**Kick-off memo: small pneumatic power clamp**

Builders of welding and checking fixtures for car-body parts need a small, enclosed power clamp with a swinging arm. We plan 1,000 a year. Works cost should stay below €250, with no more than €30,000 for all tooling.

**Work**
- Clamp with 25 Nm at 5 bar, which is about 330 N at 75 mm from the pivot.
- Hold 75 Nm, or 1,000 N at 75 mm, even after the air has failed. A person must then be able to free it by hand.
- Swing through 105 degrees in about one second each way, with 0.5 kg of tooling on the arm. When closed, the arm points straight ahead, away from the body.

**Supply and signals**
- Dry air at 6 bar at most, two G1/8 ports. Valve and throttles belong to the fixture.
- 24 V DC (10 to 30 V) through a lead with a four-pole, A-coded M12 plug. Separate "open" and "closed" signals, with lamps. "Closed" may only come on once the clamp is locked.

**Interfaces**
- Two opposite mounting faces, 44 mm apart. Each takes a 28 mm wide bracket centred 31 mm behind the pivot, with four M5 screws at 25 x 18 mm and two 5 mm dowels midway, 25 mm apart.
- Output: 9 mm square ends, 8.5 mm long, 53 mm over both, so that customers can fit their own arms.
- Tooling on our arm: M6 screws 55 and 75 mm from the pivot, 4 mm dowels at 65 and 85 mm.

**Room and mass**
- Without arm and plug lead: 205 mm long, 80 mm deep.
- Across the pivot, arm included but without air fittings: 60 mm, because clamps stand side by side.
- At most 1.2 kg.

**Environment**
- Weld spatter and grinding dust, so nothing that moves inside may lie open.
- A hand lever will follow as an option. Leave a place for it on both sides.

**Design reasoning**

**What 25 and 75 Nm ask for**

Clamping takes 25 Nm from 5 bar. Holding takes three times that with no air at all, so the lock must be mechanical.

A plain crank loses at once. With an 18 mm crank, 25 Nm needs 25 / 0.018 = 1,390 N, or a bore of about 60 mm at 5 bar. The next cylinder size, 63 mm, is already wider than the 60 mm allowed, and it would let go when the air fails. A small cylinder would need a 102 mm crank in a body 80 mm deep.

A toggle solves both problems. Its leverage grows without limit near dead centre, and past dead centre the load itself keeps it shut. A roller in a curved cam slot could do the same, but needs a hardened, ground curve. A link needs only two round holes.

**Crank, link and bore**

The rod runs 19 mm beside the shaft. The crank is 18 mm, the link 19 mm, and 105 degrees take a stroke of 42.3 mm. A 25 mm crank, with link and offset grown in proportion, would cut the link's load from 4.2 to 3 kN. But its stroke grows by about 16 mm, and both barrel and head grow with it, so the body comes to about 216 mm against 205 allowed.

A 25 mm bore has 491 mm², which gives 245 N at 5 bar and 295 N at 6. One degree before closure the lever is about 98 mm, or 24 Nm without friction. With the friction reckoned below, 1,390 N x (0.122 + 0.036) + 25 N = 245 N: the link must be within 0.122 (7 degrees) of dead centre, so 25 Nm comes in the arm's last half degree. In mid swing the lever is at least 17 mm, or 4.2 Nm. Arm and tooling need about 0.5 Nm.

Opening settles the bore. The rod stops 0.7 mm past dead centre. Undoing 25 Nm takes 1,390 N x (0.037 + 0.032 + 0.004) for geometry and friction, plus 25 N for seals: about 126 N. Behind a 10 mm rod, a 20 mm bore gives 118 N at 5 bar and would stick. The 25 mm bore gives 206 N.

**Where 4.2 kN goes at closure**

Holding 75 Nm puts 75 / 0.018 = 4.2 kN into the link, square to the rod. The rod cannot take that: 89 mm ahead of its bush, it would see over 3,000 MPa. So the rod pin carries two rollers, one in each housing half, with 2.1 kN each.

- **Rollers and strips.** On bare aluminium a 14 mm roller presses with about 850 MPa, against a yield of 276 MPa. Strips of hardened O1 tool steel, 3.5 mm thick, carry it instead. Contact there is about 1,200 MPa, which steel at 60 HRC takes. Strips lie on the loaded side only, which saves two ground pieces.
- **Needle cages.** Each has a static rating of 2.9 kN against 2.1 kN.
- **Rod pin.** Bending is 2,083 N x 8.1 mm over 50 mm³, or 340 MPa, in hardened 100Cr6.
- **Link.** Its waist is 8.6 x 5.9 mm, so 82 MPa in compression. It is case-hardened 16MnCr5, since the crank pin slides in it.
- **Shaft.** An arm on one end would put about 500 MPa of shear into a 9 mm square. A forked arm on both ends halves that to 250 MPa, in heat-treated 42CrMo4. The bronze bushes see at most 23 MPa.

Each half holds one roller and one bush, so the large forces close within the half and not across the joint.

**An arm that straddles the head**

The legs are 8.4 mm thick and pass the 34 mm head with 1.1 mm on each side. Beside a cap screw, 500 N x 66 mm over 138 mm³ gives 240 MPa. Aluminium 6061 would have almost no margin there, so the arm is 42CrMo4. Two caps draw it onto the squares without play, and other arms fit the same way.

**Two halves, milled**

A housing split through the rod's axis lets the whole drive be laid in from above. The head fills about 168 cm³. With a third hollowed out it would weigh 0.9 kg in steel and 0.3 kg in aluminium, so the mass limit decides for aluminium 6061.

A pair of die-casting dies would use up the tooling budget, and bores and mounting faces would still need machining. So both halves are milled from plate in six set-ups each. Flange and barrel are milled too. One piece for both would turn some 48 cm³ of bar beside the barrel into chips.

Gland and piston (6061), rod (stainless 303), bushes, pins and rollers are turned; arm, caps, fork, link, shaft and strips are milled. Strips, rollers, rod pin and link are hardened and ground where they run; the rod and the shaft, whose steel is bought quenched and tempered, are only ground. The small mould tools go to the sensor's box and carrier and to the side plugs, which close the pilot holes for the hand lever.

**Stops and the way out without air**

The piston stops on the gland when closed and on a rubber ring when open. A lug on the crank meets an M5 set screw in the nose, 21 mm from the shaft. It is adjusted at assembly until the toggle locks without play, which is cheaper than tighter tolerances on every piece of the chain.

A captive pin in the top of the head pushes the fork back. Its 6 mm of travel leave the link about 16 degrees short of dead centre, from where a hand can swing the arm open.

**Knowing that it is locked**

A sensor on the arm would see almost nothing: in its last degree the rod still travels about 4 mm. So a steel flag on the rod passes 0.7 mm above two flat inductive switches. It half covers the "closed" one 0.35 mm past dead centre. Slots under the sensor box's screws shift the switch points by 0.7 mm each way.

Board, switches and lamps are potted with carrier and box into one cassette. The lead enters through a collared sleeve, so a pull on it loads the box and not the solder. Light pipes bring the lamps outward. A foam gasket seals the window under the box.

**Bought parts**

Screws, dowels, rivets, O-rings, rod seal, rod bush, needle cages, guide band, switches, light pipes, resin and the lead with its plug are bought.

**Assembly and service**

1. Each half gets its seal, bush, strip and plug.
2. The cassette is potted.
3. Rod, flag, fork, flange with gland, piston and barrel are joined. Then come link, rod pin with the lower roller, shaft with its crank pin, and the upper roller.
4. Cassette, drive and release pin are laid into the lower half. The upper half closes on sealant with five M3 screws and two dowels, and four M4 screws tie the flange to both halves.
5. Stop screw and sensor box are set, then arm and caps go on.

**Check against the brief**

- **25 Nm at 5 bar:** met by calculation, friction included, but only within the last half degree. The fixture must be shimmed so that the part is met there.
- **75 Nm held without air:** to be tested with a proof load. From shaft to strips the sums hold, with the needle cages closest, at 1.4. At the squares the caps decide: with 10 mm of height, screws at 6.5 kN would keep a square from tipping up to about 44 Nm a leg, against 37.5, but bend the cap to about 860 MPa, close to its yield. So each cap is 13 mm high and its screws are of class 10.9, at 9 kN: that holds 44 x 9 / 6.5 = 61 Nm a leg, with 860 x 9 / 6.5 x (5.5 / 8.5)² = 500 MPa in the cap.
- **Release by hand:** to be tested at 25 Nm, missed at 75. Against 25 Nm of clamping it takes 100 to 130 N, a hard push or a tap, and more if the fixture is shimmed tighter. Against 75 Nm it takes 4,170 N x 0.073 + 25 N = 330 N. A loose 4:1 lever must press the pin, with 83 N and with both lever and hand clear of the arm, which springs open across the pin; how it hooks onto the head and passes out between the legs has to be worked out.
- **105 degrees in one second with 0.5 kg:** met, 42.3 mm at 42 mm/s. Closed, the arm points straight ahead.
- **Air, ports, voltage, plug, separate signals and lamps:** met. Behind a series diode the switches would get 10 - 0.7 = 9.3 V at the bottom of the range, under their rated 10 V. So they sit straight on the supply, with reverse-polarity protection of their own, and the diode guards only the supply lamp. The ports face sideways, so fittings reach into the gap between neighbouring clamps.
- **"Closed" only when locked:** to be tested. The box is set for it, but only 0.35 mm of rod travel is there to cover the switch's drift.
- **Mounting, output and tooling interfaces:** met. But a bracket on the back face may stand out only some 20 mm under the bare arm, and some 5 mm where an M6 screw head sits under it, or the fully open arm meets it. Whether their brackets keep to this is still to be asked of the fixture builders; if not, the arm's bridge must grow inward so that the screw head can be sunk into it, which allows some 20 mm there too.
- **Length 205 mm:** met, 183.5 with the release pin out. **Depth 80 mm:** met, 69.5. **Width 60 mm:** met, 53.
- **Mass 1.2 kg:** about 1.0 kg estimated, to be weighed.
- **Spatter and dust:** moving parts are enclosed. The soft plugs, the lead, and the switches near welding current are to be tested.
- **Hand lever:** pilot holes are there, the lever is not yet designed.
- **€250, and €30,000 for tooling:** not costed. Milled halves, strips on one side and the adjustable stop serve it; twelve housing set-ups are the main risk. Both sums have to be worked out before release.
- **Service:** changing the cassette means opening the housing, the price of a potted unit shut in between the halves.

**Open point**

The model that follows does not have this yet:

- Lever for the release pin: holds up release.

design.py (build123d, millimetres) builds the pieces and their assembly, and ends with product, the parts list, where each made piece names the folder of its shop programs. Its other words: bodies: what moves as one, the first standing still; joins: how the copies of a body hold; joints: a tree, each at 0 in the pose drawn; holds_by: the pair that keeps a setting, or hand, or load; stops: copies that meet at the end of a range; loops: pins that close a linkage; cables: drawn only; order: each copy with the way it comes from, and how far; show: about six seconds of the product at work; stands: false if it is held, hung or bolted down; mounted: what a wall, door or bench holds; yearly: how many are made in a year; spec: the ratings, loads, sizes and flows of such a product; drives: what moves each axis; tools: tool points with their payload; tolerances: datums, sizes and fits that matter, by piece. Part 1 of 2:

FILE: design.py
"""Enclosed pneumatic toggle clamp, 25 mm bore, with a forked arm and inductive end-position sensing."""
from math import acos, asin, atan2, cos, degrees, radians, sin, sqrt, tan

from build123d import *


# The clamp lies on its side. The drive shaft is the z axis, the cylinder points to -y.
MID = 27                        # height of the parting plane
LEAD_IN = 0.3                   # chamfer at the mouth of holes
PRESS, SLIP = 0.02, 0.02        # reamed under or over a dowel's size
PITCH = {3: 0.5, 4: 0.7, 5: 0.8, 6: 1.0}
CLEARANCE = {3: 3.4, 4: 4.5, 5: 5.5, 6: 6.6}

# Toggle
ROD_X = 19                      # shaft to rod axis
CRANK, LINK = 18, 19
OPENING, POSE = 105, 103        # full swing, and how far the arm stands open
OVER_CENTRE = 0.7               # rod travel past dead centre
PIN_D, PIN_PLAY = 8, 0.03
EYE_R, HUB_R = 6.5, 9
LINK_T, WAIST_R = 5.9, 15
SLOT_W, CLEVIS_W, FORK_W = 6.1, 14, 11              # the link's slot, and crank and fork across it
FORK_L, FORK_SLOT, FORK_CORNER = 19, 7.3, 1.2       # from the rod pin
# The rollers run on needle cages K 8x11x8, pin g5 and bore H6. The rod pin is fast in the link, so it rolls in them too
ROLLER_D, ROLLER_W, ROLLER_BORE, RACE_PLAY, END_FLOAT = 14, 8, 11, 0.01, 0.1
ROD_PIN_D, ROLLER_Z = PIN_D - RACE_PLAY, FORK_W / 2 + END_FLOAT
ROD_PIN_L = 2 * (ROLLER_Z + ROLLER_W + END_FLOAT)
PIN_HEAD_D, PIN_HEAD_T, PIN_RELIEF_D, PIN_RELIEF_W, PIN_TIP = 12.5, 1, 7.6, 0.7, 0.5        # the head carries the lower roller


def rod_pin_y(opening):
    """Where the rod pin stands when the arm is so many degrees open."""
    a = radians(90 - opening)
    return CRANK * sin(a) - sqrt(LINK ** 2 - (ROD_X - CRANK * cos(a)) ** 2)


PIN_CLOSED, PIN_OPEN, PIN_Y = CRANK + OVER_CENTRE, rod_pin_y(OPENING), rod_pin_y(POSE)
STROKE = PIN_CLOSED - PIN_OPEN
ARM_ANGLE = 90 - POSE
CRANK_PIN = (CRANK * cos(radians(ARM_ANGLE)), CRANK * sin(radians(ARM_ANGLE)))
LINK_ANGLE = degrees(atan2(CRANK_PIN[1] - PIN_Y, CRANK_PIN[0] - ROD_X))
FLANK = asin((HUB_R - EYE_R) / CRANK)       # taper of the crank

# Drive shaft: square ends 9 h9 x 8.5
SHAFT_L, SQUARE, SQUARE_L, SQUARE_R, SQUARE_CHAMFER = 53, 8.98, 8.5, 1.1, 0.3
CENTRE_D, CENTRE_DEPTH = 1.6, 2.5
JOURNAL_D = 13.94               # the bushes close by 0.02 when pressed in
BUSH_BORE, BUSH_SEAT, BUSH_L, BUSH_PRESS = 14, 18, 7, 0.04
SEAL_ROOM_D, SEAL_ROOM_L, LIP_D = 16, 1.6, 14.5                 # for O-ring 14 x 1.2
BUSH_Z = CLEVIS_W / 2 + END_FLOAT

# Housing
HALF_T = 17
HEAD_TOP, HEAD_BOTTOM, NOSE_X = 32, -67, -16
FACE_GAP, RECESS_DEPTH, RECESS_TOP, RECESS_L = 44, 3, -17, 28
RECESS_PLAY = 0.05              # the recess is 28 +0.1 across both halves, so each is cut to the middle of that band
HEAD_R, SHOULDER_Y, SHOULDER_R, CHIN_R, SLOPE = 16, 10, 20, 30, 30
FRONT_FACE, BACK_FACE = ROD_X - FACE_GAP / 2, ROD_X + FACE_GAP / 2
FRONT_X, BACK_X = FRONT_FACE - RECESS_DEPTH, BACK_FACE + RECESS_DEPTH
RECESS_Y = RECESS_TOP - RECESS_L / 2
HEAD_OUTLINE = [(FRONT_X, HEAD_BOTTOM), (BACK_X, HEAD_BOTTOM), (BACK_X, SHOULDER_Y, SHOULDER_R),
                (BACK_X - (HEAD_TOP - SHOULDER_Y) * tan(radians(SLOPE)), HEAD_TOP, HEAD_R),
                (NOSE_X, HEAD_TOP, HEAD_R), (NOSE_X, 0, CHIN_R), (FRONT_X, RECESS_TOP)]
# Mounting faces: 4 x M5 at 25 x 18 and 2 x 5 H7 on each
MOUNT_M, MOUNT_Z, MOUNT_PITCH, MOUNT_THREAD, MOUNT_SCREW_L = 5, 12.5, 18, 9.3, 8
MOUNT_YS = (RECESS_Y + MOUNT_PITCH / 2, RECESS_Y - MOUNT_PITCH / 2)
LOCATOR_D, LOCATOR_FRONT, LOCATOR_BACK = 5, 5.1, 5.4            # reamed depths
LOCATOR_ZONE, WALL_PLACE, FACE_PLACE = 0.02, 0.02, 0.03         # how closely each half holds its 5 H7 holes, recess walls and faces
# Room for the toggle and the hand-lever option
ROOM_DEPTH, ROOM_R, ROOM_TOP, ROOM_BOTTOM, ROOM_LEFT, ROOM_NOSE, TRACK_WALL = 7.5, 3.3, 26.5, -64, 11, -7.3, 29.5
ROOM_OUTLINE = [(ROOM_LEFT, ROOM_BOTTOM, ROOM_R), (TRACK_WALL, ROOM_BOTTOM, ROOM_R), (TRACK_WALL, ROOM_TOP, ROOM_R),
                (ROOM_NOSE, ROOM_TOP, ROOM_R), (ROOM_NOSE, 17, 10), (-10.9, -1.8, 8), (-6.4, -9.3, 8), (ROOM_LEFT, -11.6, 1),
                (ROOM_LEFT, -19.5, 1), (1, -19.5, ROOM_R), (1, -50, ROOM_R), (ROOM_LEFT, -50, 1)]
CHANNEL_W, CHANNEL_DEPTH, CHANNEL_LEAD_IN = ROLLER_D + 0.1, 14, 0.4
CHANNEL_YS = (PIN_OPEN - 0.3, PIN_CLOSED + 0.3)                                     # centres of its round ends
# A hard strip carries each roller over the whole stroke. Its back lies on the housing and its ends in slots;
# where the load peaks it rises to the parting plane, so that the two strips trap each other
STRIP_T, STRIP_CHAMFER, STRIP_PLAY, STRIP_GAP, STRIP_RISE_Y, STRIP_RISE_R = 3.5, 0.4, 0.04, 0.1, -7.5, 6
STRIP_SEAT_YS, STRIP_SEAT_R, STRIP_MOUTH = (-32.5, ROOM_TOP), 1.6, 4
STRIP_YS = (STRIP_SEAT_YS[0] + 1.3, STRIP_SEAT_YS[1] - 1.3)
HOUSING_M, HOUSING_SCREW_L, HOUSING_THREAD, COUNTERBORE_D, COUNTERBORE_DEPTH = 3, 20, 7.5, 6, 3.4
HOUSING_SCREWS = [(-11.7, 13), (34.5, 14), (34.5, 3), (1.5, -14.3), (6.5, -56.5)]
DOWEL_D, DOWEL_L, DOWELS = 4, 12, [(40, -2), (-1.2, -51.5)]
# Closed stop: a set screw ISO 4026 in the nose meets a lug on the crank. It is set until the toggle goes over centre without play;
# the clearances from shaft to strip take 0.04 of its preload
STOP_M, STOP_L, STOP_Y, STOP_Z, STOP_SEAT_X, STOP_PRELOAD = 5, 8, 21, -4.8, -13.9, 0.06

# Side plugs, in the pilot holes for the optional hand lever
PLUG_AT, PLUG_D, PLUG_T = (6, RECESS_Y), 17, 1.5
PLUG_BORE, PLUG_ROOT, PLUG_BARB, PLUG_NOSE_L, PLUG_HOLLOW = 5, 5.2, 5.8, 2, 2.6
PLUG_STEM_L = HALF_T - ROOM_DEPTH + 0.2

# Rating plate
PLATE_W, PLATE_H, PLATE_T, PLATE_R, PLATE_Y = 40, 20, 0.5, 2.5, -56.5
RIVET_D, RIVET_L, RIVET_HEAD_D, RIVET_HEAD_H = 3, 5, 5.2, 1.8
PLATE_HOLES = [(-16, -7), (16, 7)]
RIVETS = [(ROD_X + x, PLATE_Y + y) for x, y in PLATE_HOLES]

# Release pin: pushed home, it leaves the link 16 degrees short of dead centre, where a hand swings the arm open
RELEASE_BORE, RELEASE_D, RELEASE_TRAVEL = 6.3, 6.2, 6
COLLAR_D, COLLAR_T, BUTTON_D, BUTTON_T, RELEASE_CHAMFER = 8, 1.1, 11, 1.5, 0.5
BUTTON_ROOM_D, BUTTON_ROOM_DEPTH = 11.5, 2
RELEASE_GROOVE_D, RELEASE_GROOVE_W = 8.2, 1.5       # in the housing, for O-ring 6 x 1.2
RELEASE_GROOVE_Y = (ROOM_TOP + HEAD_TOP - BUTTON_ROOM_DEPTH) / 2
RELEASE_NECK = HEAD_TOP - BUTTON_ROOM_DEPTH - ROOM_TOP + RELEASE_TRAVEL

# Cylinder
BORE = 25
FLANGE_W, FLANGE_H, FLANGE_T, FLANGE_R = 50, 32, 8, 2.5
GAP_W, GAP_X, GAP_R = 12, 15, 2.6                   # slots in the flange's narrow sides
NOTCH_W, NOTCH_DEPTH = 8, 4.8
CYLINDER_M, FLANGE_SCREW_X, FLANGE_SCREW_Z, FLANGE_SCREW_L, FLANGE_THREAD = 4, 20.5, 11, 16, 9.2
BARREL_SCREW_X, BARREL_SCREW_Y, BARREL_SCREW_L, BARREL_THREAD = 9.5, 12.5, 12, 10
BARREL_W, BARREL_H, BARREL_L, BARREL_R, BARREL_CHAMFER, BORE_CHAMFER = 29, 32, 71, 1, 0.4, 0.5
BARREL_TOP = HEAD_BOTTOM - FLANGE_T
# Air ports G1/8 on the underside (ISO 228; as in ISO 16030, 7.4 deep or more, in a flat of 15 or more); a boss gives the front one its depth
PORT_D, PORT_PITCH, PORT_CORE = 9.728, 0.907, 8.8
BOSS_D, BOSS_H = 15, 6.5
OPEN_PORT_Z, OPEN_PORT_THREAD, OPEN_PORT_DEPTH, FEED_D, FEED_Z = -8, 7.5, 9, 2.5, -5.3
CLOSE_PORT_Z, CLOSE_PORT_THREAD, CLOSE_PORT_DEPTH, THROAT_D = -63, 8, 20.5, 8
# Gland
SPIGOT_D, SPIGOT_L, GLAND_SEAT, GLAND_PRESS, PILOT_D, PILOT_L = 24.95, 4, 18, 0.04, 17.95, 3
GLAND_GROOVE_D, GLAND_GROOVE_W = 22.6, 1.85
ROD_BUSH_D, ROD_BUSH_L, ROD_BUSH_SUNK, GLAND_BORE = 12, 8, 0.3, 10.3
ROD_SEAL_D, ROD_SEAL_W, ROD_SEAL_Z = 14, 3.2, 5.8
# Piston and rod
PISTON_D, PISTON_L, PISTON_BOSS_D, PISTON_BOSS_L = 24.7, 9.5, 16, 1.5
SEAL_GROOVE_D, SEAL_GROOVE_W, SEAL_GROOVE_Z = 21.4, 2.65, -2.6       # O-ring 21 x 2 is stretched into it; 10 % squeeze, for little drag
BAND_GROOVE_D, BAND_GROOVE_W, BAND_GROOVE_Z = 22, 2.15, -6.25
SPANNER_D, SPANNER_R, SPANNER_DEPTH = 3, 7, 4
BUMPER_D, BUMPER_T, BUMPER_HOLE = 24.4, 1.5, 12
BORE_DEPTH = SPIGOT_L + STROKE + PISTON_L + BUMPER_T
ROD_D, ROD_M, RELIEF_D, RELIEF_W, PISTON_STUD, FORK_STUD = 9.96, 6, 4.6, 2, 9, 11
STUD_SEAL_D = 7                 # for the O-ring that shuts the way along the piston's thread
ROD_LEAD_IN, ROD_LEAD_IN_L = 0.4, 1.2               # the rod enters its seal with the piston's end

# Sensor flag: its tab is laid against the fork before the rod's shoulder clamps it
FLAG_T, FLAG_BEND_R, FLAG_HOLE, FLAG_TOP, FLAG_BELOW = 1, 1, 6.4, 7, 5.5
FLAG_NECK_W, FLAG_REACH, FLAG_W, FLAG_OUT = 8, 17, 6, 17.5
TAB_X, TAB_W, TAB_L = -EYE_R, 7, 5
ROD_L = PIN_CLOSED - FORK_L - FLAG_T - (BARREL_TOP - SPIGOT_L)

# Clamp arm
ARM_H, ARM_HEEL, ARM_STEP_X, ARM_STEP_H, ARM_STEP_R = 20, -14, 15.5, 17, 1.5
LEG_T, BRIDGE_IN, BRIDGE_OUT, ARM_TIP, TAIL_W = 8.4, 50, 58, 92.5, 12
BRIDGE_R, CROTCH_R, TAIL_R = 8, 5.2, 5.5
SEAT_W, SEAT_R, CAP_GAP = 9.02, 1, 0.2
TOOL_M, TOOL_SCREWS, TOOL_DOWEL_D, TOOL_DOWELS = 6, (55, 75), 4, (65, 85)
CAP_M, CAP_SCREW_X, CAP_SCREW_L, CAP_H, CAP_STRAIGHT, CAP_SLOPE = 5, 9, 25, 13, 5, 30
LEG_Z = (SHAFT_L - LEG_T) / 2
ARM_OUTLINE = [(ARM_HEEL, SHAFT_L / 2 - LEG_T), (BRIDGE_IN, SHAFT_L / 2 - LEG_T, CROTCH_R), (BRIDGE_IN, LEG_T - SHAFT_L / 2, CROTCH_R),
               (ARM_HEEL, LEG_T - SHAFT_L / 2), (ARM_HEEL, -SHAFT_L / 2), (BRIDGE_OUT, -SHAFT_L / 2, BRIDGE_R), (BRIDGE_OUT, -TAIL_W / 2, TAIL_R),
               (ARM_TIP, -TAIL_W / 2), (ARM_TIP, TAIL_W / 2), (BRIDGE_OUT, TAIL_W / 2, TAIL_R), (BRIDGE_OUT, SHAFT_L / 2, BRIDGE_R), (ARM_HEEL, SHAFT_L / 2)]

# Sensor box: x runs from its lead end toward the head, z away from the housing
DRAFT = 1
BOX_END, BOX_L, BOX_W, BOX_H, BOX_R, BOX_WALL = -73, 27, 32, 9.5, 0.4, 1.6
EAR_L, EAR_H, BOX_RELIEF = 7, 5.5, 1
BOX_M, BOX_SCREW_Z, BOX_SCREW_L, BOX_THREAD = 3, 12.5, 10, 5.8
BOX_SCREW_Y = BOX_END + BOX_L - EAR_L / 2
BOX = Plane(origin=(BACK_X, BOX_END, 0), x_dir=(0, 1, 0), z_dir=(1, 0, 0)).location
SETTING = 0.7                   # slots under the box's screws shift the switch points so far each way
FLOOR_R, SOCKET_T, SOCKET_Z, SOCKET_PLAY = 0.5, 0.9, 1.8, 0.2   # a low rib takes the carrier's foot
LEAD_D, SLEEVE_D, SLEEVE_NOTCH, SLEEVE_SUNK = 3.5, 6, 5.6, 0.3
SLEEVE_COLLAR_D, SLEEVE_COLLAR_L, SLEEVE_FLAT = 8, 1.5, 2.6     # the collar takes the lead's pull
SLEEVE_END = BOX_WALL + 0.1 + SLEEVE_COLLAR_L
LEAD_X = BACK_X + SLEEVE_NOTCH / 2
SLEEVE_PLACE = Pos(LEAD_X, BOX_END) * Rot(-90, 0, 0)
LAMP_YS, LAMP_X = (-60.6, -58.4, -56.2), 49.6
PIPE_D, PIPE_HOLE, PIPE_L, PIPE_Z = 1.5, 1.6, 4.6, 2.4
PIPE_PLACES = [Pos(y - BOX_END, PIPE_Z, BOX_H) for y in LAMP_YS]

# Sensor board, in the parting plane; each switch lies flush with one of its ends
SWITCH_L, SWITCH_W, SWITCH_H, SPOT_D, SPOT_Y = 16, 8, 4.7, 5, 5
WIRE_D, WIRE_PITCH, WIRE_L, LAND_Y = 1, 2.4, 4.2, 11.5          # its three leads, and their lands from its middle
FLAG_EDGE = FLAG_W - FLAG_REACH - FLAG_T - FORK_L               # the flag's leading edge from the rod pin
CLOSED_AT = CRANK + OVER_CENTRE / 2                             # rod pin when the flag half covers the "closed" spot
SWITCH_YS = (-53.5, CLOSED_AT + FLAG_EDGE - SPOT_Y)             # open, closed
BOARD_T, BOARD_X, BOARD_W, FOOT_TOP, FOOT_END, PADDLE_X, PADDLE_Y = 1.2, 32.9, 8.6, -54.8, 51.4, 46.6, -64.4
BOARD_LEFT, BOARD_RIGHT = BOARD_X - BOARD_W / 2, BOARD_X + BOARD_W / 2
BOARD_BOTTOM, BOARD_TOP = SWITCH_YS[0] - SWITCH_L / 2, SWITCH_YS[1] + SWITCH_L / 2
BOARD_OUTLINE = [(BOARD_LEFT, BOARD_BOTTOM, 0.5), (PADDLE_X, BOARD_BOTTOM, 0.5), (PADDLE_X, PADDLE_Y, 0.5), (FOOT_END, PADDLE_Y, 0.5),
                 (FOOT_END, FOOT_TOP, 0.5), (BOARD_RIGHT, FOOT_TOP, 0.8), (BOARD_RIGHT, BOARD_TOP, 0.5), (BOARD_LEFT, BOARD_TOP, 0.5)]
SWITCH_PLACES = [Pos(BOARD_X, y, BOARD_T / 2) * Rot(0, 0, turn) for y, turn in zip(SWITCH_YS, (180, 0))]
PAD_X, PAD_Y, PAD_PITCH, CORE_D = 48.7, -62.9, 1.8, 1.1
DIODE_X, DIODE_YS, RESISTOR_X, RESISTOR_YS = 41, (-59.6, -57), 46.3, (-59.6, -57.9, LAMP_YS[2])
# The rooms that diodes, resistors, lamps and the lead's joints take on the board: x, rows, length, width and height
PART_ROOMS = [(DIODE_X, DIODE_YS, 4, 1.9, 1.7), (RESISTOR_X, RESISTOR_YS, 2.5, 1, 0.6), (LAMP_X, LAMP_YS, 2.5, 1, 1.3), (PAD_X, [PAD_Y], 3.1, 2.1, 1.3)]

# Carrier: a tray that is potted to the box. It lies shut in between the halves, its tenon in a socket of the lower one
CARRIER_WALL, CARRIER_FLOOR, CARRIER_GAP, CARRIER_FLOOR_R, POTTING_SUNK = 1.2, 1.3, 0.4, 0.3, 0.8
CARRIER_RIM, CARRIER_UNDER, CARRIER_EDGE = BOARD_T / 2 + SWITCH_H, BOARD_T / 2 + CARRIER_FLOOR, CARRIER_GAP + CARRIER_WALL
CARRIER_LEFT, CARRIER_RIGHT = BOARD_LEFT - CARRIER_EDGE, BOARD_RIGHT + CARRIER_EDGE
CARRIER_BOTTOM, CARRIER_FOOT, CARRIER_TOP = BOARD_BOTTOM - CARRIER_EDGE, FOOT_TOP + CARRIER_EDGE, BOARD_TOP + CARRIER_EDGE
CARRIER_END, TONGUE_Y, TONGUE_END = PADDLE_X - 0.3, -60.5, BACK_X + EAR_H - BOX_WALL
TENON_XS, TENON_END, TENON_T = (32, 36), CARRIER_TOP + 3.3, CARRIER_UNDER - 0.1
CARRIER_OUTLINE = [(CARRIER_LEFT, CARRIER_BOTTOM, 2), (CARRIER_END, CARRIER_BOTTOM), (CARRIER_END, TONGUE_Y, 0.5), (TONGUE_END, TONGUE_Y, 0.5),
                   (TONGUE_END, CARRIER_FOOT), (CARRIER_RIGHT, CARRIER_FOOT, 0.3), (CARRIER_RIGHT, CARRIER_TOP, 2), (CARRIER_LEFT, CARRIER_TOP, 2)]
CARRIER_PLACE = Pos(0, 0, CARRIER_RIM)
# Its pocket in the housing opens only by a window under the box, round which a foam gasket is squeezed by a third
GASKET_T, GASKET_WEB, GASKET_PLAY = 1.5, 3, 0.6
POCKET_PLAY, POCKET_FLOAT, POCKET_R = 0.2, 0.6, 1.6             # it floats outward until the box's screws draw the gasket tight
POCKET_DEPTH = {1: CARRIER_RIM + POCKET_PLAY, -1: CARRIER_UNDER}
POCKET_X, POCKET_TOP, WINDOW_TOP = CARRIER_RIGHT + POCKET_FLOAT, CARRIER_TOP + SETTING + POCKET_PLAY, CARRIER_FOOT + SETTING + POCKET_PLAY
POCKET_OUTLINE = [(ROD_X, ROOM_BOTTOM), (BACK_X + 10, ROOM_BOTTOM), (BACK_X + 10, WINDOW_TOP), (POCKET_X, WINDOW_TOP),
                  (POCKET_X, POCKET_TOP, POCKET_R), (ROD_X, POCKET_TOP)]
GASKET_WINDOW = (PADDLE_Y - POCKET_PLAY, -CARRIER_UNDER - GASKET_PLAY, CARRIER_FOOT + GASKET_PLAY, CARRIER_RIM + GASKET_PLAY)

M12_TAIL, M12_ANGLE, M12_GRIP_L, M12_NUT_D, M12_NUT_L, M12_THREAD_L, M12_L = (43, -117.6), 9, 34, 15.5, 5, 7, 51
M12_LAND_L = 1                  # the thread's plain end
FINGER_L, FINGER_W, FINGER_Y, FINGER_Z = 18, 9, 10, 23.5        # the ellipsoid of the grip's two finger hollows


# ---------------------------------------------------------------- sketches and holes
def rounded(corners, plane=Plane.XY):
    """A face through corners (x, y) or (x, y, radius)."""
    with BuildSketch() as face:
        Polygon(*[c[:2] for c in corners], align=None)
        for corner in corners:
            if len(corner) == 3:
                fillet(face.vertices().sort_by_distance((*corner[:2], 0))[0], corner[2])
    return plane * face.sketch


def oblong(x0, y0, x1, y1, r=0, plane=Plane.XY):
    """A rectangle between two corners, with round corners if r is given."""
    return rounded([(x, y, r) if r else (x, y) for x, y in ((x0, y0), (x1, y0), (x1, y1), (x0, y1))], plane)


def section(points):
    """The half section (radius, z) of a round piece."""
    return rounded(points, Plane.XZ)


def hole(d, depth, lead_in=LEAD_IN, core=None, core_depth=None):
    """The room of a hole that runs from z = 0 downward, with a chamfered mouth; a narrower core may run on below it."""
    mouth = [(d / 2 + lead_in, 0), (d / 2, -lead_in)] if lead_in else [(d / 2, 0)]
    floor = [(core / 2, -depth), (core / 2, -core_depth), (0, -core_depth)] if core else [(0, -depth)]
    with BuildPart() as room:
        revolve(section([(0, 0), *mouth, (d / 2, -depth), *floor]), Axis.Z)
    return room.part


def drill_depth(m, thread):
    return thread + 1.6 * PITCH[m]


def tapped(m, thread):
    """A blind metric thread with its tap drill's hole."""
    return hole(m, thread, 0, round(m - PITCH[m], 2), drill_depth(m, thread))


def reamed(d, depth):
    """A blind reamed hole; its drill goes 0.6 deeper."""
    return hole(d, depth, LEAD_IN, round(d - 0.2, 1), depth + 0.6)


def facing(normal, *points):
    """Places on a face that looks along normal."""
    return [Plane(origin=p, z_dir=normal).location for p in points]


def sleeve_section(outer, inner, length, edge=LEAD_IN):
    """A ring's half section with all four edges broken."""
    r, s = inner / 2, outer / 2
    return section([(r + edge, 0), (s - edge, 0), (s, edge), (s, length - edge), (s - edge, length), (r + edge, length), (r, length - edge), (r, edge)])


def channel_face():
    with BuildSketch() as face:
        with Locations((ROD_X, sum(CHANNEL_YS) / 2)):
            SlotCenterToCenter(CHANNEL_YS[1] - CHANNEL_YS[0], CHANNEL_W, rotation=90)
    return face.sketch


def channel_depth(side):
    """The lower channel also takes the rod pin's head."""
    return CHANNEL_DEPTH if side > 0 else CHANNEL_DEPTH + PIN_HEAD_T


def strip_seat_face():
    return oblong(TRACK_WALL - STRIP_T - STRIP_PLAY, STRIP_SEAT_YS[0], TRACK_WALL, STRIP_SEAT_YS[1], STRIP_SEAT_R)


def strip_mouth_face():
    """Where the strip's seat opens into the roller channel."""
    return oblong(TRACK_WALL - 2 * STRIP_T, CHANNEL_YS[0] - STRIP_MOUTH, TRACK_WALL, CHANNEL_YS[1] + STRIP_MOUTH, STRIP_SEAT_R)


def flag_room_face():
    return oblong(ROD_X, ROOM_BOTTOM, ROD_X + FLAG_OUT + 0.8, POCKET_TOP - 1.5, ROOM_R)


def socket_face():
    """The room of the carrier's tenon."""
    return oblong(TENON_XS[0] - 0.1, POCKET_TOP - 5, TENON_XS[1] + POCKET_FLOAT, TENON_END + SETTING + POCKET_PLAY, POCKET_R)


# ---------------------------------------------------------------- housing
def housing_half(side):
    """What both halves share. side is 1 above the parting plane, -1 below it."""
    inward, outward = (0, 0, side), (0, 0, -side)
    with BuildPart() as half:
        extrude(rounded(HEAD_OUTLINE), HALF_T, dir=inward)
        for x in (FRONT_FACE - RECESS_DEPTH, BACK_FACE + RECESS_DEPTH):
            with Locations((x, RECESS_Y, 0)):
                Box(2 * RECESS_DEPTH, RECESS_L + RECESS_PLAY, 2 * HALF_T, mode=Mode.SUBTRACT)
        extrude(rounded(ROOM_OUTLINE), ROOM_DEPTH, dir=inward, mode=Mode.SUBTRACT)
        extrude(rounded(POCKET_OUTLINE), POCKET_DEPTH[side], dir=inward, mode=Mode.SUBTRACT)
        extrude(channel_face(), channel_depth(side), dir=inward, mode=Mode.SUBTRACT)
        extrude(Pos(0, 0, side * (ROOM_DEPTH + CHANNEL_LEAD_IN)) * channel_face(), CHANNEL_LEAD_IN, dir=outward, taper=-45, mode=Mode.SUBTRACT)
        for face in (strip_mouth_face(), strip_seat_face()):
            extrude(face, CHANNEL_DEPTH, dir=inward, mode=Mode.SUBTRACT)
        seat = BUSH_Z + BUSH_L - ROOM_DEPTH
        with Locations(*facing(outward, (0, 0, side * ROOM_DEPTH))):
            add(hole(BUSH_SEAT, seat, LEAD_IN, SEAL_ROOM_D, seat + SEAL_ROOM_L), mode=Mode.SUBTRACT)
            Hole(LIP_D / 2, HALF_T)
        with Locations(*facing(inward, (*PLUG_AT, side * HALF_T))):
            add(hole(PLUG_BORE, HALF_T), mode=Mode.SUBTRACT)
        fit = SLIP if side > 0 else -PRESS
        spare = 0.5 if side > 0 else 0
        with Locations(*facing(outward, *[(x, y, 0) for x, y in DOWELS])):
            add(reamed(DOWEL_D + fit, DOWEL_L / 2 + spare), mode=Mode.SUBTRACT)
        with Locations(*facing((0, 1, 0), (ROD_X, HEAD_TOP, 0))):
            CounterBoreHole(RELEASE_BORE / 2, BUTTON_ROOM_D / 2, BUTTON_ROOM_DEPTH, HEAD_TOP - ROOM_TOP + 1)
        with Locations(*facing((0, 1, 0), (ROD_X, RELEASE_GROOVE_Y, 0))):
            Cylinder(RELEASE_GROOVE_D / 2, RELEASE_GROOVE_W, mode=Mode.SUBTRACT)
        with Locations(*facing((0, -1, 0), (ROD_X, HEAD_BOTTOM, 0))):
            Hole(GLAND_SEAT / 2, PILOT_L + 0.5)
        for x, way, depth in ((FRONT_FACE, -1, LOCATOR_FRONT), (BACK_FACE, 1, LOCATOR_BACK)):
            with Locations(*facing((way, 0, 0), *[(x, y, side * MOUNT_Z) for y in MOUNT_YS])):
                add(tapped(MOUNT_M, MOUNT_THREAD), mode=Mode.SUBTRACT)
            with Locations(*facing((way, 0, 0), (x, RECESS_Y, side * MOUNT_Z))):
                add(reamed(LOCATOR_D, depth), mode=Mode.SUBTRACT)
        with Locations(*facing((0, -1, 0), *[(ROD_X + k * FLANGE_SCREW_X, HEAD_BOTTOM, side * FLANGE_SCREW_Z) for k in (-1, 1)])):
            add(tapped(CYLINDER_M, FLANGE_THREAD), mode=Mode.SUBTRACT)
        with Locations(*facing((1, 0, 0), (BACK_X, BOX_SCREW_Y, side * BOX_SCREW_Z))):
            add(tapped(BOX_M, BOX_THREAD), mode=Mode.SUBTRACT)
    return half.part


def make_upper_housing():
    with BuildPart() as half:
        add(housing_half(1))
        extrude(flag_room_face(), ROOM_DEPTH, dir=(0, 0, 1), mode=Mode.SUBTRACT)
        with Locations(*facing((0, 0, -1), *[(x, y, 0) for x, y in HOUSING_SCREWS])):
            add(tapped(HOUSING_M, HOUSING_THREAD), mode=Mode.SUBTRACT)
        with Locations(*[(x, y, HALF_T) for x, y in RIVETS]):
            Hole(RIVET_D / 2, RIVET_L)
    return half.part


def make_lower_housing():
    with BuildPart() as half:
        add(housing_half(-1))
        extrude(socket_face(), CARRIER_UNDER, dir=(0, 0, -1), mode=Mode.SUBTRACT)
        with Locations(*facing((-1, 0, 0), (NOSE_X, STOP_Y, STOP_Z))):
            add(hole(COUNTERBORE_D, STOP_SEAT_X - NOSE_X, 0, STOP_M, ROOM_NOSE + 1 - NOSE_X), mode=Mode.SUBTRACT)
        with Locations(*facing((0, 0, -1), *[(x, y, -HALF_T) for x, y in HOUSING_SCREWS])):
            CounterBoreHole(CLEARANCE[HOUSING_M] / 2, COUNTERBORE_D / 2, COUNTERBORE_DEPTH)
    return half.part


def make_shaft_bush():
    with BuildPart() as bush:
        revolve(sleeve_section(BUSH_SEAT + BUSH_PRESS, BUSH_BORE, BUSH_L), Axis.Z)
    return bush.part


def strip_face():
    """x runs along the stroke, y away from the parting plane."""
    (start, end), low = STRIP_YS, ROOM_DEPTH + STRIP_GAP
    return rounded([(start, low, 1), (STRIP_RISE_Y, low, STRIP_RISE_R), (STRIP_RISE_Y + ROOM_DEPTH, STRIP_GAP, 2),
                    (end, STRIP_GAP, 1), (end, CHANNEL_DEPTH, 1), (start, CHANNEL_DEPTH, 1)])


def make_track_strip():
    with BuildPart() as strip:
        extrude(strip_face(), STRIP_T / 2, both=True)
        faces = strip.edges().group_by(Axis.Z)
        chamfer(faces[0] + faces[-1], STRIP_CHAMFER)
    return strip.part


def make_side_plug():
    """The hollow stem's barb snaps out behind the housing's wall."""
    slope, tip = PLUG_STEM_L * tan(radians(DRAFT)), -PLUG_STEM_L - PLUG_NOSE_L
    with BuildPart() as plug:
        revolve(section([(0, PLUG_T), (PLUG_D / 2, PLUG_T, 0.4), (PLUG_D / 2, 0), (PLUG_ROOT / 2, 0), (PLUG_ROOT / 2 - slope, -PLUG_STEM_L),
                         (PLUG_BARB / 2, -PLUG_STEM_L - 0.3), (PLUG_BORE / 2 - 0.4, tip), (PLUG_HOLLOW / 2, tip),
                         (PLUG_HOLLOW / 2 - 1.2 * slope, 0, 0.5), (0, 0)]), Axis.Z)
    return plug.part


def make_rating_plate():
    with BuildPart() as plate:
        with BuildSketch():
            RectangleRounded(PLATE_W, PLATE_H, PLATE_R)
            with Locations(*PLATE_HOLES):
                Circle(RIVET_D / 2 + 0.1, mode=Mode.SUBTRACT)
        extrude(amount=PLATE_T)
    return plate.part


def make_release_pin():
    """z = 0 is the collar's face that bears on the housing."""
    r, edge, end = RELEASE_D / 2, RELEASE_CHAMFER, RELEASE_NECK + BUTTON_T
    with BuildPart() as pin:
        revolve(section([(0, -COLLAR_T), (COLLAR_D / 2 - edge, -COLLAR_T), (COLLAR_D / 2, edge - COLLAR_T), (COLLAR_D / 2, 0), (r, 0),
                         (r, RELEASE_NECK), (BUTTON_D / 2, RELEASE_NECK), (BUTTON_D / 2, end - LEAD_IN), (BUTTON_D / 2 - LEAD_IN, end), (0, end)]), Axis.Z)
    return pin.part


# ---------------------------------------------------------------- cylinder: z runs toward the head, +y is the underside
def flange_face():
    w, h, g = FLANGE_W / 2, FLANGE_H / 2, GAP_W / 2
    right = [(w, -h, FLANGE_R), (w, -g, 1), (GAP_X, -g, GAP_R), (GAP_X, g, GAP_R), (w, g, 1), (w, h, FLANGE_R)]
    return rounded(right + [(-x, -y, r) for x, y, r in right])


def make_cylinder_flange():
    with BuildPart() as flange:
        extrude(flange_face(), FLANGE_T, dir=(0, 0, 1))
        with Locations(*facing((0, 0, -1), (0, 0, 0))):
            add(hole(GLAND_SEAT, FLANGE_T), mode=Mode.SUBTRACT)
        with GridLocations(2 * FLANGE_SCREW_X, 2 * FLANGE_SCREW_Z, 2, 2):
            Hole(CLEARANCE[CYLINDER_M] / 2)
        with GridLocations(2 * BARREL_SCREW_X, 2 * BARREL_SCREW_Y, 2, 2):
            Hole(CLEARANCE[CYLINDER_M] / 2)
        with BuildSketch(Plane.XY.offset(FLANGE_T)):
            with GridLocations(2 * BARREL_SCREW_X, 2 * BARREL_SCREW_Y + NOTCH_W, 2, 2):
                SlotCenterToCenter(NOTCH_W, NOTCH_W, rotation=90)
        extrude(amount=-NOTCH_DEPTH, mode=Mode.SUBTRACT)
    return flange.part


def make_cylinder_barrel():
    under = BARREL_H / 2
    with BuildPart() as barrel:
        with BuildSketch():
            RectangleRounded(BARREL_W, BARREL_H, BARREL_R)
        extrude(amount=-BARREL_L)
        chamfer(barrel.edges().group_by(Axis.Z)[0], BARREL_CHAMFER)
        with Locations(*facing((0, 1, 0), (0, under, OPEN_PORT_Z))):
            Cylinder(BOSS_D / 2, BOSS_H, align=(Align.CENTER, Align.CENTER, Align.MIN))
        add(hole(BORE, BORE_DEPTH, BORE_CHAMFER, THROAT_D, -CLOSE_PORT_Z), mode=Mode.SUBTRACT)
        with GridLocations(2 * BARREL_SCREW_X, 2 * BARREL_SCREW_Y, 2, 2):
            add(tapped(CYLINDER_M, BARREL_THREAD), mode=Mode.SUBTRACT)
        with Locations(*facing((0, 1, 0), (0, under + BOSS_H, OPEN_PORT_Z))):
            add(hole(PORT_D, OPEN_PORT_THREAD, 0, PORT_CORE, OPEN_PORT_DEPTH), mode=Mode.SUBTRACT)
        with Locations(*facing((0, 1, 0), (0, under + BOSS_H, FEED_Z))):
            add(hole(FEED_D, BOSS_H + under - BORE / 2 + 1, 0), mode=Mode.SUBTRACT)
        with Locations(*facing((0, 1, 0), (0, under, CLOSE_PORT_Z))):
            add(hole(PORT_D, CLOSE_PORT_THREAD, 0, PORT_CORE, CLOSE_PORT_DEPTH), mode=Mode.SUBTRACT)
    return barrel.part


def make_rod_gland():
    """z = 0 is the shoulder that bears on the flange."""
    seat, top, g = (GLAND_SEAT + GLAND_PRESS) / 2, FLANGE_T + PILOT_L, GLAND_GROOVE_W / 2
    bush_end, middle = ROD_BUSH_SUNK + ROD_BUSH_L - SPIGOT_L, -SPIGOT_L / 2
    with BuildPart() as gland:
        revolve(section([(ROD_BUSH_D / 2 + LEAD_IN, -SPIGOT_L), (SPIGOT_D / 2 - LEAD_IN, -SPIGOT_L), (SPIGOT_D / 2, LEAD_IN - SPIGOT_L),
                         (SPIGOT_D / 2, middle - g), (GLAND_GROOVE_D / 2, middle - g), (GLAND_GROOVE_D / 2, middle + g), (SPIGOT_D / 2, middle + g),
                         (SPIGOT_D / 2, 0), (seat, 0), (seat, FLANGE_T - 0.5), (PILOT_D / 2, FLANGE_T - 0.2), (PILOT_D / 2, top - 0.5), (PILOT_D / 2 - 0.5, top),
                         (GLAND_BORE / 2, top), (GLAND_BORE / 2, ROD_SEAL_Z + ROD_SEAL_W), (ROD_SEAL_D / 2, ROD_SEAL_Z + ROD_SEAL_W),
                         (ROD_SEAL_D / 2, ROD_SEAL_Z), (GLAND_BORE / 2, ROD_SEAL_Z), (GLAND_BORE / 2, bush_end),
                         (ROD_BUSH_D / 2, bush_end), (ROD_BUSH_D / 2, LEAD_IN - SPIGOT_L)]), Axis.Z)
    return gland.part


def make_piston():
    """z = 0 is the boss that stops on the gland."""
    r = PISTON_D / 2
    with BuildPart() as piston:
        revolve(section([(0, 0), (PISTON_BOSS_D / 2, 0), (PISTON_BOSS_D / 2, -PISTON_BOSS_L), (r - LEAD_IN, -PISTON_BOSS_L), (r, -PISTON_BOSS_L - LEAD_IN),
                         (r, LEAD_IN - PISTON_L), (r - LEAD_IN, -PISTON_L), (0, -PISTON_L)]), Axis.Z)
        for d, width, z in ((SEAL_GROOVE_D, SEAL_GROOVE_W, SEAL_GROOVE_Z), (BAND_GROOVE_D, BAND_GROOVE_W, BAND_GROOVE_Z)):
            revolve(oblong(d / 2, z - width, r + 1, z, plane=Plane.XZ), Axis.Z, mode=Mode.SUBTRACT)
        add(hole(STUD_SEAL_D, RELIEF_W, LEAD_IN, ROD_M, PISTON_L), mode=Mode.SUBTRACT)
        with Locations((SPANNER_R, 0, -PISTON_L), (-SPANNER_R, 0, -PISTON_L)):
            Hole(SPANNER_D / 2, SPANNER_DEPTH)
    return piston.part


def make_piston_rod():
    """z = 0 is the piston's shoulder. A short plain neck at the other end centres the flag."""
    r, m, relief, neck, tip = ROD_D / 2, ROD_M / 2, RELIEF_D / 2, ROD_L + FLAG_T, ROD_L + FORK_STUD
    with BuildPart() as rod:
        revolve(section([(0, -PISTON_STUD), (m - 0.7, -PISTON_STUD), (m, 0.7 - PISTON_STUD), (m, -RELIEF_W), (relief, -RELIEF_W), (relief, 0),
                         (r - ROD_LEAD_IN, 0), (r, ROD_LEAD_IN_L), (r, ROD_L - LEAD_IN), (r - LEAD_IN, ROD_L), (m, ROD_L), (m, neck), (relief, neck),
                         (relief, neck + RELIEF_W), (m, neck + RELIEF_W), (m, tip - 0.7), (m - 0.7, tip), (0, tip)]), Axis.Z)
    return rod.part


def make_bumper():
    with BuildPart() as bumper:
        with BuildSketch():
            Circle(BUMPER_D / 2)
            Circle(BUMPER_HOLE / 2, mode=Mode.SUBTRACT)
        extrude(amount=BUMPER_T)
    return bumper.part


# ---------------------------------------------------------------- toggle: z runs along the pins
def fork_face():
    with BuildSketch() as face:
        with BuildLine():
            FilletPolyline((-EYE_R, 0), (-EYE_R, -FORK_L), (EYE_R, -FORK_L), (EYE_R, 0), radius=FORK_CORNER)
            ThreePointArc((EYE_R, 0), (0, EYE_R), (-EYE_R, 0))
        make_face()
    return face.sketch


def make_rod_fork():
    with BuildPart() as fork:
        extrude(fork_face(), FORK_W / 2, both=True)
        with Locations(*facing((0, 0, -1), (0, 0, -FORK_W / 2))):
            add(hole(ROD_PIN_D + PIN_PLAY, FORK_W), mode=Mode.SUBTRACT)
        with Locations((0, -FORK_SLOT, 0)):
            Box(3 * EYE_R, 3 * EYE_R, SLOT_W, align=(Align.CENTER, Align.MIN, Align.CENTER), mode=Mode.SUBTRACT)
        with Locations(*facing((0, -1, 0), (0, -FORK_L, 0))):
            Hole(ROD_M / 2, FORK_L - FORK_SLOT)
    return fork.part


def link_face():
    turn = acos(LINK / 2 / (EYE_R + WAIST_R))
    x, y, waist = EYE_R * cos(turn), EYE_R * sin(turn), (EYE_R + WAIST_R) * sin(turn) - WAIST_R
    with BuildSketch() as face:
        with BuildLine():
            ThreePointArc((x, y), (-EYE_R, 0), (x, -y))
            ThreePointArc((x, -y), (LINK / 2, -waist), (LINK - x, -y))
            ThreePointArc((LINK - x, -y), (LINK + EYE_R, 0), (LINK - x, y))
            ThreePointArc((LINK - x, y), (LINK / 2, waist), (x, y))
        make_face()
    return face.sketch


def make_toggle_link():
    with BuildPart() as link:
        extrude(link_face(), LINK_T / 2, both=True)
        for x, d in ((0, ROD_PIN_D - PRESS), (LINK, PIN_D + PIN_PLAY)):
            with Locations(*facing((0, 0, 1), (x, 0, LINK_T / 2)), *facing((0, 0, -1), (x, 0, -LINK_T / 2))):
                add(hole(d, LINK_T / 2), mode=Mode.SUBTRACT)
    return link.part


def make_rod_pin():
    """z = 0 is the underside of the head, where a relief lets the grinding wheel run out."""
    r, head, relief = ROD_PIN_D / 2, PIN_HEAD_D / 2, PIN_RELIEF_D / 2
    with BuildPart() as pin:
        revolve(section([(0, -PIN_HEAD_T), (head - LEAD_IN, -PIN_HEAD_T), (head, LEAD_IN - PIN_HEAD_T), (head, 0), (relief, 0), (relief, PIN_RELIEF_W),
                         (r, PIN_RELIEF_W), (r, ROD_PIN_L - PIN_TIP), (r - PIN_TIP, ROD_PIN_L), (0, ROD_PIN_L)]), Axis.Z)
    return pin.part


def crank_face():
    """The leading side of the eye is squared off as the lug that meets the stop screw."""
    s, c, reach = sin(FLANK), cos(FLANK), CRANK + EYE_R
    root, tip = (HUB_R - EYE_R * c) / s, sqrt(reach ** 2 - EYE_R ** 2)
    with BuildSketch() as face:
        with BuildLine():
            ThreePointArc((HUB_R * s, HUB_R * c), (-HUB_R, 0), (HUB_R * s, -HUB_R * c))
            Line((HUB_R * s, -HUB_R * c), (CRANK + EYE_R * s, -EYE_R * c))
            RadiusArc((CRANK + EYE_R * s, -EYE_R * c), (reach, 0), -EYE_R)
            RadiusArc((reach, 0), (tip, EYE_R), -reach)
            Polyline((tip, EYE_R), (root, EYE_R), (HUB_R * s, HUB_R * c))
        make_face()
        fillet(face.vertices().sort_by_distance((root, EYE_R, 0))[0], HUB_R)
    return face.sketch


def make_drive_shaft():
    with BuildPart() as shaft:
        extrude(crank_face(), CLEVIS_W / 2, both=True)
        Box(4 * CRANK, 4 * CRANK, SLOT_W, mode=Mode.SUBTRACT)
        Cylinder(HUB_R, CLEVIS_W)
        with Locations((CRANK, 0, CLEVIS_W / 2)):
            add(hole(PIN_D - PRESS, CLEVIS_W), mode=Mode.SUBTRACT)
        shoulder = SHAFT_L / 2 - SQUARE_L
        revolve(section([(0, -shoulder), (JOURNAL_D / 2 - 0.5, -shoulder), (JOURNAL_D / 2, 0.5 - shoulder),
                         (JOURNAL_D / 2, shoulder - 0.5), (JOURNAL_D / 2 - 0.5, shoulder), (0, shoulder)]), Axis.Z)
        with BuildSketch():
            RectangleRounded(SQUARE, SQUARE, SQUARE_R)
        extrude(amount=SHAFT_L / 2, both=True)
        ends = shaft.edges().group_by(Axis.Z)
        chamfer(ends[0] + ends[-1], SQUARE_CHAMFER)
        with Locations(*facing((0, 0, 1), (0, 0, SHAFT_L / 2)), *facing((0, 0, -1), (0, 0, -SHAFT_L / 2))):
            add(hole(CENTRE_D, CENTRE_DEPTH, 0.4), mode=Mode.SUBTRACT)
    return shaft.part


def make_guide_roller():
    with BuildPart() as roller:
        revolve(sleeve_section(ROLLER_D, ROLLER_BORE, ROLLER_W), Axis.Z)
    return roller.part


# ---------------------------------------------------------------- arm: x runs along it, the shaft is the z axis
def seat_face():
    return oblong(-SEAT_W / 2, -SQUARE / 2, SEAT_W / 2, SQUARE / 2, SEAT_R)


def make_clamp_arm():
    with BuildPart() as arm:
        extrude(rounded(ARM_OUTLINE, Plane.XZ.offset(-CAP_GAP / 2)), ARM_H - CAP_GAP / 2, dir=(0, 1, 0))
        extrude(oblong(2 * ARM_HEEL, ARM_STEP_H, ARM_STEP_X, 2 * ARM_H, ARM_STEP_R), SHAFT_L, both=True, mode=Mode.SUBTRACT)
        extrude(seat_face(), SHAFT_L, both=True, mode=Mode.SUBTRACT)
        with Locations(Plane.XZ):
            with GridLocations(2 * CAP_SCREW_X, 2 * LEG_Z, 2, 2):
                Hole(CLEARANCE[CAP_M] / 2, ARM_H)
        for d, places in ((CLEARANCE[TOOL_M], TOOL_SCREWS), (TOOL_DOWEL_D, TOOL_DOWELS)):
            with Locations(*facing((0, -1, 0), *[(x, CAP_GAP / 2, 0) for x in places])):
                add(hole(d, ARM_H), mode=Mode.SUBTRACT)
    return arm.part


def make_arm_cap():
    foot = -ARM_HEEL - (CAP_H - CAP_STRAIGHT) * tan(radians(CAP_SLOPE))
    right = [(foot, -CAP_H), (-ARM_HEEL, -CAP_STRAIGHT), (-ARM_HEEL, -CAP_GAP / 2)]
    with BuildPart() as cap:
        extrude(rounded(right + [(-x, y) for x, y in reversed(right)]), LEG_T / 2, both=True)
        extrude(seat_face(), LEG_T, both=True, mode=Mode.SUBTRACT)
        with Locations(*facing((0, 1, 0), (CAP_SCREW_X, 0, 0), (-CAP_SCREW_X, 0, 0))):
            Hole(CAP_M / 2, CAP_H + 1)
    return cap.part


# ---------------------------------------------------------------- sensor
def make_sensor_flag():
    """The plate lies under the fork at y = 0; a tab hooks round the fork, the leg runs back along the rod."""
    inner, outer = FLAG_BEND_R, FLAG_BEND_R + FLAG_T
    leg = [(0, 0), (0, FLAG_TOP, outer), (-FLAG_T - FLAG_REACH, FLAG_TOP), (-FLAG_T - FLAG_REACH, FLAG_TOP - FLAG_T), (-FLAG_T, FLAG_TOP - FLAG_T, inner), (-FLAG_T, 0)]
    tab = [(0, 0), (TAB_X, 0, inner), (TAB_X, TAB_L), (TAB_X - FLAG_T, TAB_L), (TAB_X - FLAG_T, -FLAG_T, outer), (0, -FLAG_T)]
    with BuildPart() as flag:
        extrude(oblong(TAB_X + inner, -FLAG_BELOW, FLAG_BELOW, FLAG_TOP - outer - 1, plane=Plane.XZ), FLAG_T, dir=(0, -1, 0))
        extrude(rounded(leg, Plane.YZ), FLAG_NECK_W / 2, both=True)
        extrude(rounded(tab), TAB_W / 2, both=True)
        extrude(oblong(0, -FLAG_T - FLAG_REACH, FLAG_OUT, FLAG_W - FLAG_T - FLAG_REACH, plane=Plane.XY.offset(FLAG_TOP)), FLAG_T, dir=(0, 0, -1))
        with Locations(Plane.XZ):
            Hole(FLAG_HOLE / 2, 2 * FLAG_T)
    return flag.part


def make_sensor_board():
    with BuildPart() as board:
        extrude(rounded(BOARD_OUTLINE), BOARD_T, dir=(0, 0, 1))
    return board.part


def cored(face, depth, way, floor_r=FLOOR_R):
    """The room of a moulded pocket, with draft and a rounded floor; way is 1 along z, -1 against it."""
    with BuildPart() as room:
        extrude(face, depth, dir=(0, 0, way), taper=DRAFT)
        fillet(room.edges().group_by(Axis.Z)[-1 if way > 0 else 0], floor_r)
    return room.part


def carrier_body():
    """The carrier's outside; z = 0 is its rim."""
    with BuildPart() as body:
        extrude(rounded(CARRIER_OUTLINE), CARRIER_RIM + CARRIER_UNDER, dir=(0, 0, -1), taper=DRAFT)
    return body.part


def carrier_room():
    """The tray's inside, open at the end of its foot."""
    left, right, end = BOARD_LEFT - CARRIER_GAP, BOARD_RIGHT + CARRIER_GAP, TONGUE_END + 2
    low, foot, top = BOARD_BOTTOM - CARRIER_GAP, FOOT_TOP + CARRIER_GAP, BOARD_TOP + CARRIER_GAP
    return cored(rounded([(left, low, 0.8), (end, low, 0.8), (end, foot, 0.8), (right, foot, 1.2), (right, top, 0.8), (left, top, 0.8)]),
                 CARRIER_RIM + BOARD_T / 2, -1, CARRIER_FLOOR_R)


def tenon_block(way):
    """From the tenon's top, way -1 gives the tenon, and 1 the room that the mould's core takes above it."""
    (x0, x1), root, top = TENON_XS, CARRIER_TOP - 0.3, TENON_T - CARRIER_UNDER - CARRIER_RIM
    face = rounded([(x0, root), (x1, root), (x1, TENON_END, 1.5), (x0, TENON_END, 1.5)], Plane.XY.offset(top))
    with BuildPart() as block:
        extrude(face, TENON_T if way < 0 else -top, dir=(0, 0, way), taper=-way * DRAFT)
    return block.part


def make_sensor_carrier():
    with BuildPart() as carrier:
        add(carrier_body())
        add(tenon_block(-1))
        add([carrier_room(), tenon_block(1)], mode=Mode.SUBTRACT)
    return carrier.part


def box_body():
    """The sensor box's outside."""
    with BuildPart() as body:
        extrude(oblong(0, -BOX_W / 2, BOX_L, BOX_W / 2, BOX_R), BOX_H, taper=DRAFT)
        extrude(oblong(BOX_L - EAR_L, -BOX_W, 2 * BOX_L, BOX_W, plane=Plane.XY.offset(EAR_H)), BOX_H, taper=-DRAFT, mode=Mode.SUBTRACT)
    return body.part


def box_room():
    """The box's inside: a deep chamber, and a shallow one up to and between the screws, less the rib round three sides of the carrier's foot."""
    step, side = BOX_L - EAR_L - BOX_WALL + 0.2, BOX_W / 2 - BOX_WALL
    start, foot, low, high = TONGUE_Y - BOX_END - 2, CARRIER_FOOT + SOCKET_PLAY - BOX_END, -CARRIER_UNDER - SOCKET_PLAY, CARRIER_RIM + SOCKET_PLAY
    socket = [(start, low), (foot, low), (foot, high), (start, high), (start, high + SOCKET_T), (foot + SOCKET_T, high + SOCKET_T),
              (foot + SOCKET_T, low - SOCKET_T), (start, low - SOCKET_T)]
    with BuildPart() as room:
        for x0, x1, y, height in ((BOX_WALL, step, side, BOX_H), (step - 3, BOX_L - EAR_L - 0.2, side, EAR_H),
                                  (step - 3, BOX_L - BOX_WALL, BOX_SCREW_Z - 3.3, EAR_H)):
            add(cored(oblong(x0, -y, x1, y, 0.8), height - BOX_WALL, 1))
        extrude(rounded(socket, Plane.XY.offset(SOCKET_Z)), BOX_H, dir=(0, 0, 1), taper=-DRAFT, mode=Mode.SUBTRACT)
    return room.part

def make_sensor_box():
    with BuildPart() as box:
        add(box_body())
        add(box_room(), mode=Mode.SUBTRACT)
        Box(2 * (HEAD_BOTTOM - BOX_END - 0.5), 2 * BOX_W, 2 * BOX_RELIEF, mode=Mode.SUBTRACT)
        with BuildSketch(Plane.YZ):
            SlotCenterToCenter(SLEEVE_NOTCH, SLEEVE_NOTCH, rotation=90)
        extrude(amount=SLEEVE_END, mode=Mode.SUBTRACT)
        with BuildSketch():
            with Locations(*[(BOX_SCREW_Y - BOX_END, k * BOX_SCREW_Z) for k in (-1, 1)]):
                SlotCenterToCenter(2 * SETTING, CLEARANCE[BOX_M])
        extrude(amount=EAR_H, taper=DRAFT / 2, mode=Mode.SUBTRACT)
        with Locations(*PIPE_PLACES):
            Hole(PIPE_HOLE / 2, BOX_WALL + 0.1)
    return box.part


def gasket_corners(web):
    """The gasket's window, grown by web; x runs toward the head, y along the shaft."""
    (x0, y0, x1, y1), r = GASKET_WINDOW, 0.5 + web / 2
    return [(x0 - web, y0 - web, r), (x1 + web, y0 - web, r), (x1 + web, y1 + web, r), (x0 - web, y1 + web, r)]


def make_box_gasket():
    with BuildPart() as gasket:
        extrude(rounded(gasket_corners(GASKET_WEB)), GASKET_T, dir=(0, 0, 1))
        extrude(rounded(gasket_corners(0)), GASKET_T, dir=(0, 0, 1), mode=Mode.SUBTRACT)
    return gasket.part


def make_potting():
    """Resin fills the box to the rim of its lead end, and the carrier to just under the switches' faces."""
    with BuildPart() as in_box:
        add(box_room())
        split(bisect_by=Plane.XY.offset(BOX_RELIEF), keep=Keep.TOP)
    with BuildPart() as resin:
        add(CARRIER_PLACE * carrier_room())
        split(bisect_by=Plane.XY.offset(CARRIER_RIM - POTTING_SUNK), keep=Keep.BOTTOM)
        split(bisect_by=Plane.YZ.offset(BACK_X + BOX_RELIEF), keep=Keep.BOTTOM)
        add(BOX * in_box.part)
        add([CARRIER_PLACE * make_sensor_carrier(), Pos(0, 0, -BOARD_T / 2) * make_sensor_board(), SLEEVE_PLACE * make_lead_sleeve(),
             *[place * make_inductive_switch() for place in SWITCH_PLACES], *[BOX * place * make_light_pipe() for place in PIPE_PLACES]], mode=Mode.SUBTRACT)
        for x, rows, *size in PART_ROOMS:
            with Locations(*[(x, y, BOARD_T / 2) for y in rows]):
                Box(*size, align=(Align.CENTER, Align.CENTER, Align.MIN), mode=Mode.SUBTRACT)
    return resin.part


# ---------------------------------------------------------------- bought parts
def make_socket_screw(m, length):
    """ISO 4762."""
    head, key = {3: (5.5, 2.5), 4: (7, 3), 5: (8.5, 4)}[m]
    tip, edge = 0.12 * m, 0.1 * m
    with BuildPart() as screw:
        revolve(section([(0, -length), (m / 2 - tip, -length), (m / 2, tip - length), (m / 2, 0), (head / 2, 0), (head / 2, m - edge), (head / 2 - edge, m), (0, m)]), Axis.Z)
        with BuildSketch(Plane.XY.offset(m)):
            RegularPolygon(key / 2, 6, major_radius=False)
        extrude(amount=-0.55 * m, mode=Mode.SUBTRACT)
    return screw.part


def make_set_screw(m, length):
    """ISO 4026, flat point."""
    tip = 0.12 * m
    with BuildPart() as screw:
        revolve(section([(0, -length), (m / 2 - tip, -length), (m / 2, tip - length), (m / 2, 0), (0, 0)]), Axis.Z)
        with BuildSketch():
            RegularPolygon(m / 4, 6, major_radius=False)
        extrude(amount=-0.6 * m, mode=Mode.SUBTRACT)
    return screw.part


def make_dowel(d, length):
    with BuildPart() as dowel:
        Cylinder(d / 2, length, align=(Align.CENTER, Align.CENTER, Align.MIN))
        chamfer(dowel.edges().filter_by(GeomType.CIRCLE), d / 10)
    return dowel.part


def make_o_ring(bore, cord):
    with BuildPart() as ring:
        Torus((bore + cord) / 2, cord / 2)
    return ring.part


def make_ring(outer, inner, length):
    with BuildPart() as ring:
        with BuildSketch():
            Circle(outer / 2)
            Circle(inner / 2, mode=Mode.SUBTRACT)
        extrude(amount=length)
    return ring.part


def make_guide_band():
    with BuildPart() as band:
        add(make_ring(BORE - 0.06, BAND_GROOVE_D, 2))
        with Locations(Pos(0, -BORE / 2, 1) * Rot(0, 30, 0)):
            Box(1, 8, 8, mode=Mode.SUBTRACT)
    return band.part


def make_rod_seal():
    """A sealing lip toward the air and a wiper lip toward the head, both drawn into the rod."""
    lip, heel, back, width = ROD_D / 2 - 0.2, ROD_D / 2 + 0.15, ROD_SEAL_D / 2, ROD_SEAL_W - 0.4
    with BuildPart() as seal:
        revolve(section([(heel, 0), (back, 0), (back + 0.15, 0.6), (back, 1.6), (back, width), (lip + 0.1, width), (heel, 1.8), (lip, 0.6)]), Axis.Z)
    return seal.part


def make_drive_rivet():
    """ISO 8746."""
    r = RIVET_D / 2
    with BuildPart() as rivet:
        with BuildSketch(Plane.XZ):
            with BuildLine():
                Polyline((0, RIVET_HEAD_H), (0, -RIVET_L), (r - 0.3, -RIVET_L), (r, 0.6 - RIVET_L), (r, 0), (RIVET_HEAD_D / 2, 0))
                TangentArc((0, RIVET_HEAD_H), (RIVET_HEAD_D / 2, 0), tangent=(1, 0))
            make_face()
        revolve(axis=Axis.Z)
    return rivet.part


def make_light_pipe():
    """The 45 degree facet lies over the lamp and turns its light outward."""
    with BuildPart() as pipe:
        Cylinder(PIPE_D / 2, PIPE_L, align=(Align.CENTER, Align.CENTER, Align.MAX))
        split(bisect_by=Plane(origin=(0, 0, LAMP_X - BACK_X - BOX_H), z_dir=(0, -1, 1)), keep=Keep.TOP)
    return pipe.part


def make_lead_sleeve():
    """Moulded onto the lead's jacket; its flat side shuts the mouth of the box's notch. z = 0 is the box's end."""
    with BuildPart() as sleeve:
        for d, start in ((SLEEVE_D, SLEEVE_SUNK), (SLEEVE_COLLAR_D, SLEEVE_END - SLEEVE_COLLAR_L)):
            with BuildSketch(Plane.XY.offset(start)):
                with BuildLine():
                    Polyline((0, d / 2), (-SLEEVE_FLAT, d / 2), (-SLEEVE_FLAT, -d / 2), (0, -d / 2))
                    ThreePointArc((0, -d / 2), (d / 2, 0), (0, d / 2))
                make_face()
            extrude(amount=SLEEVE_END - start)
        Hole(LEAD_D / 2)
    return sleeve.part
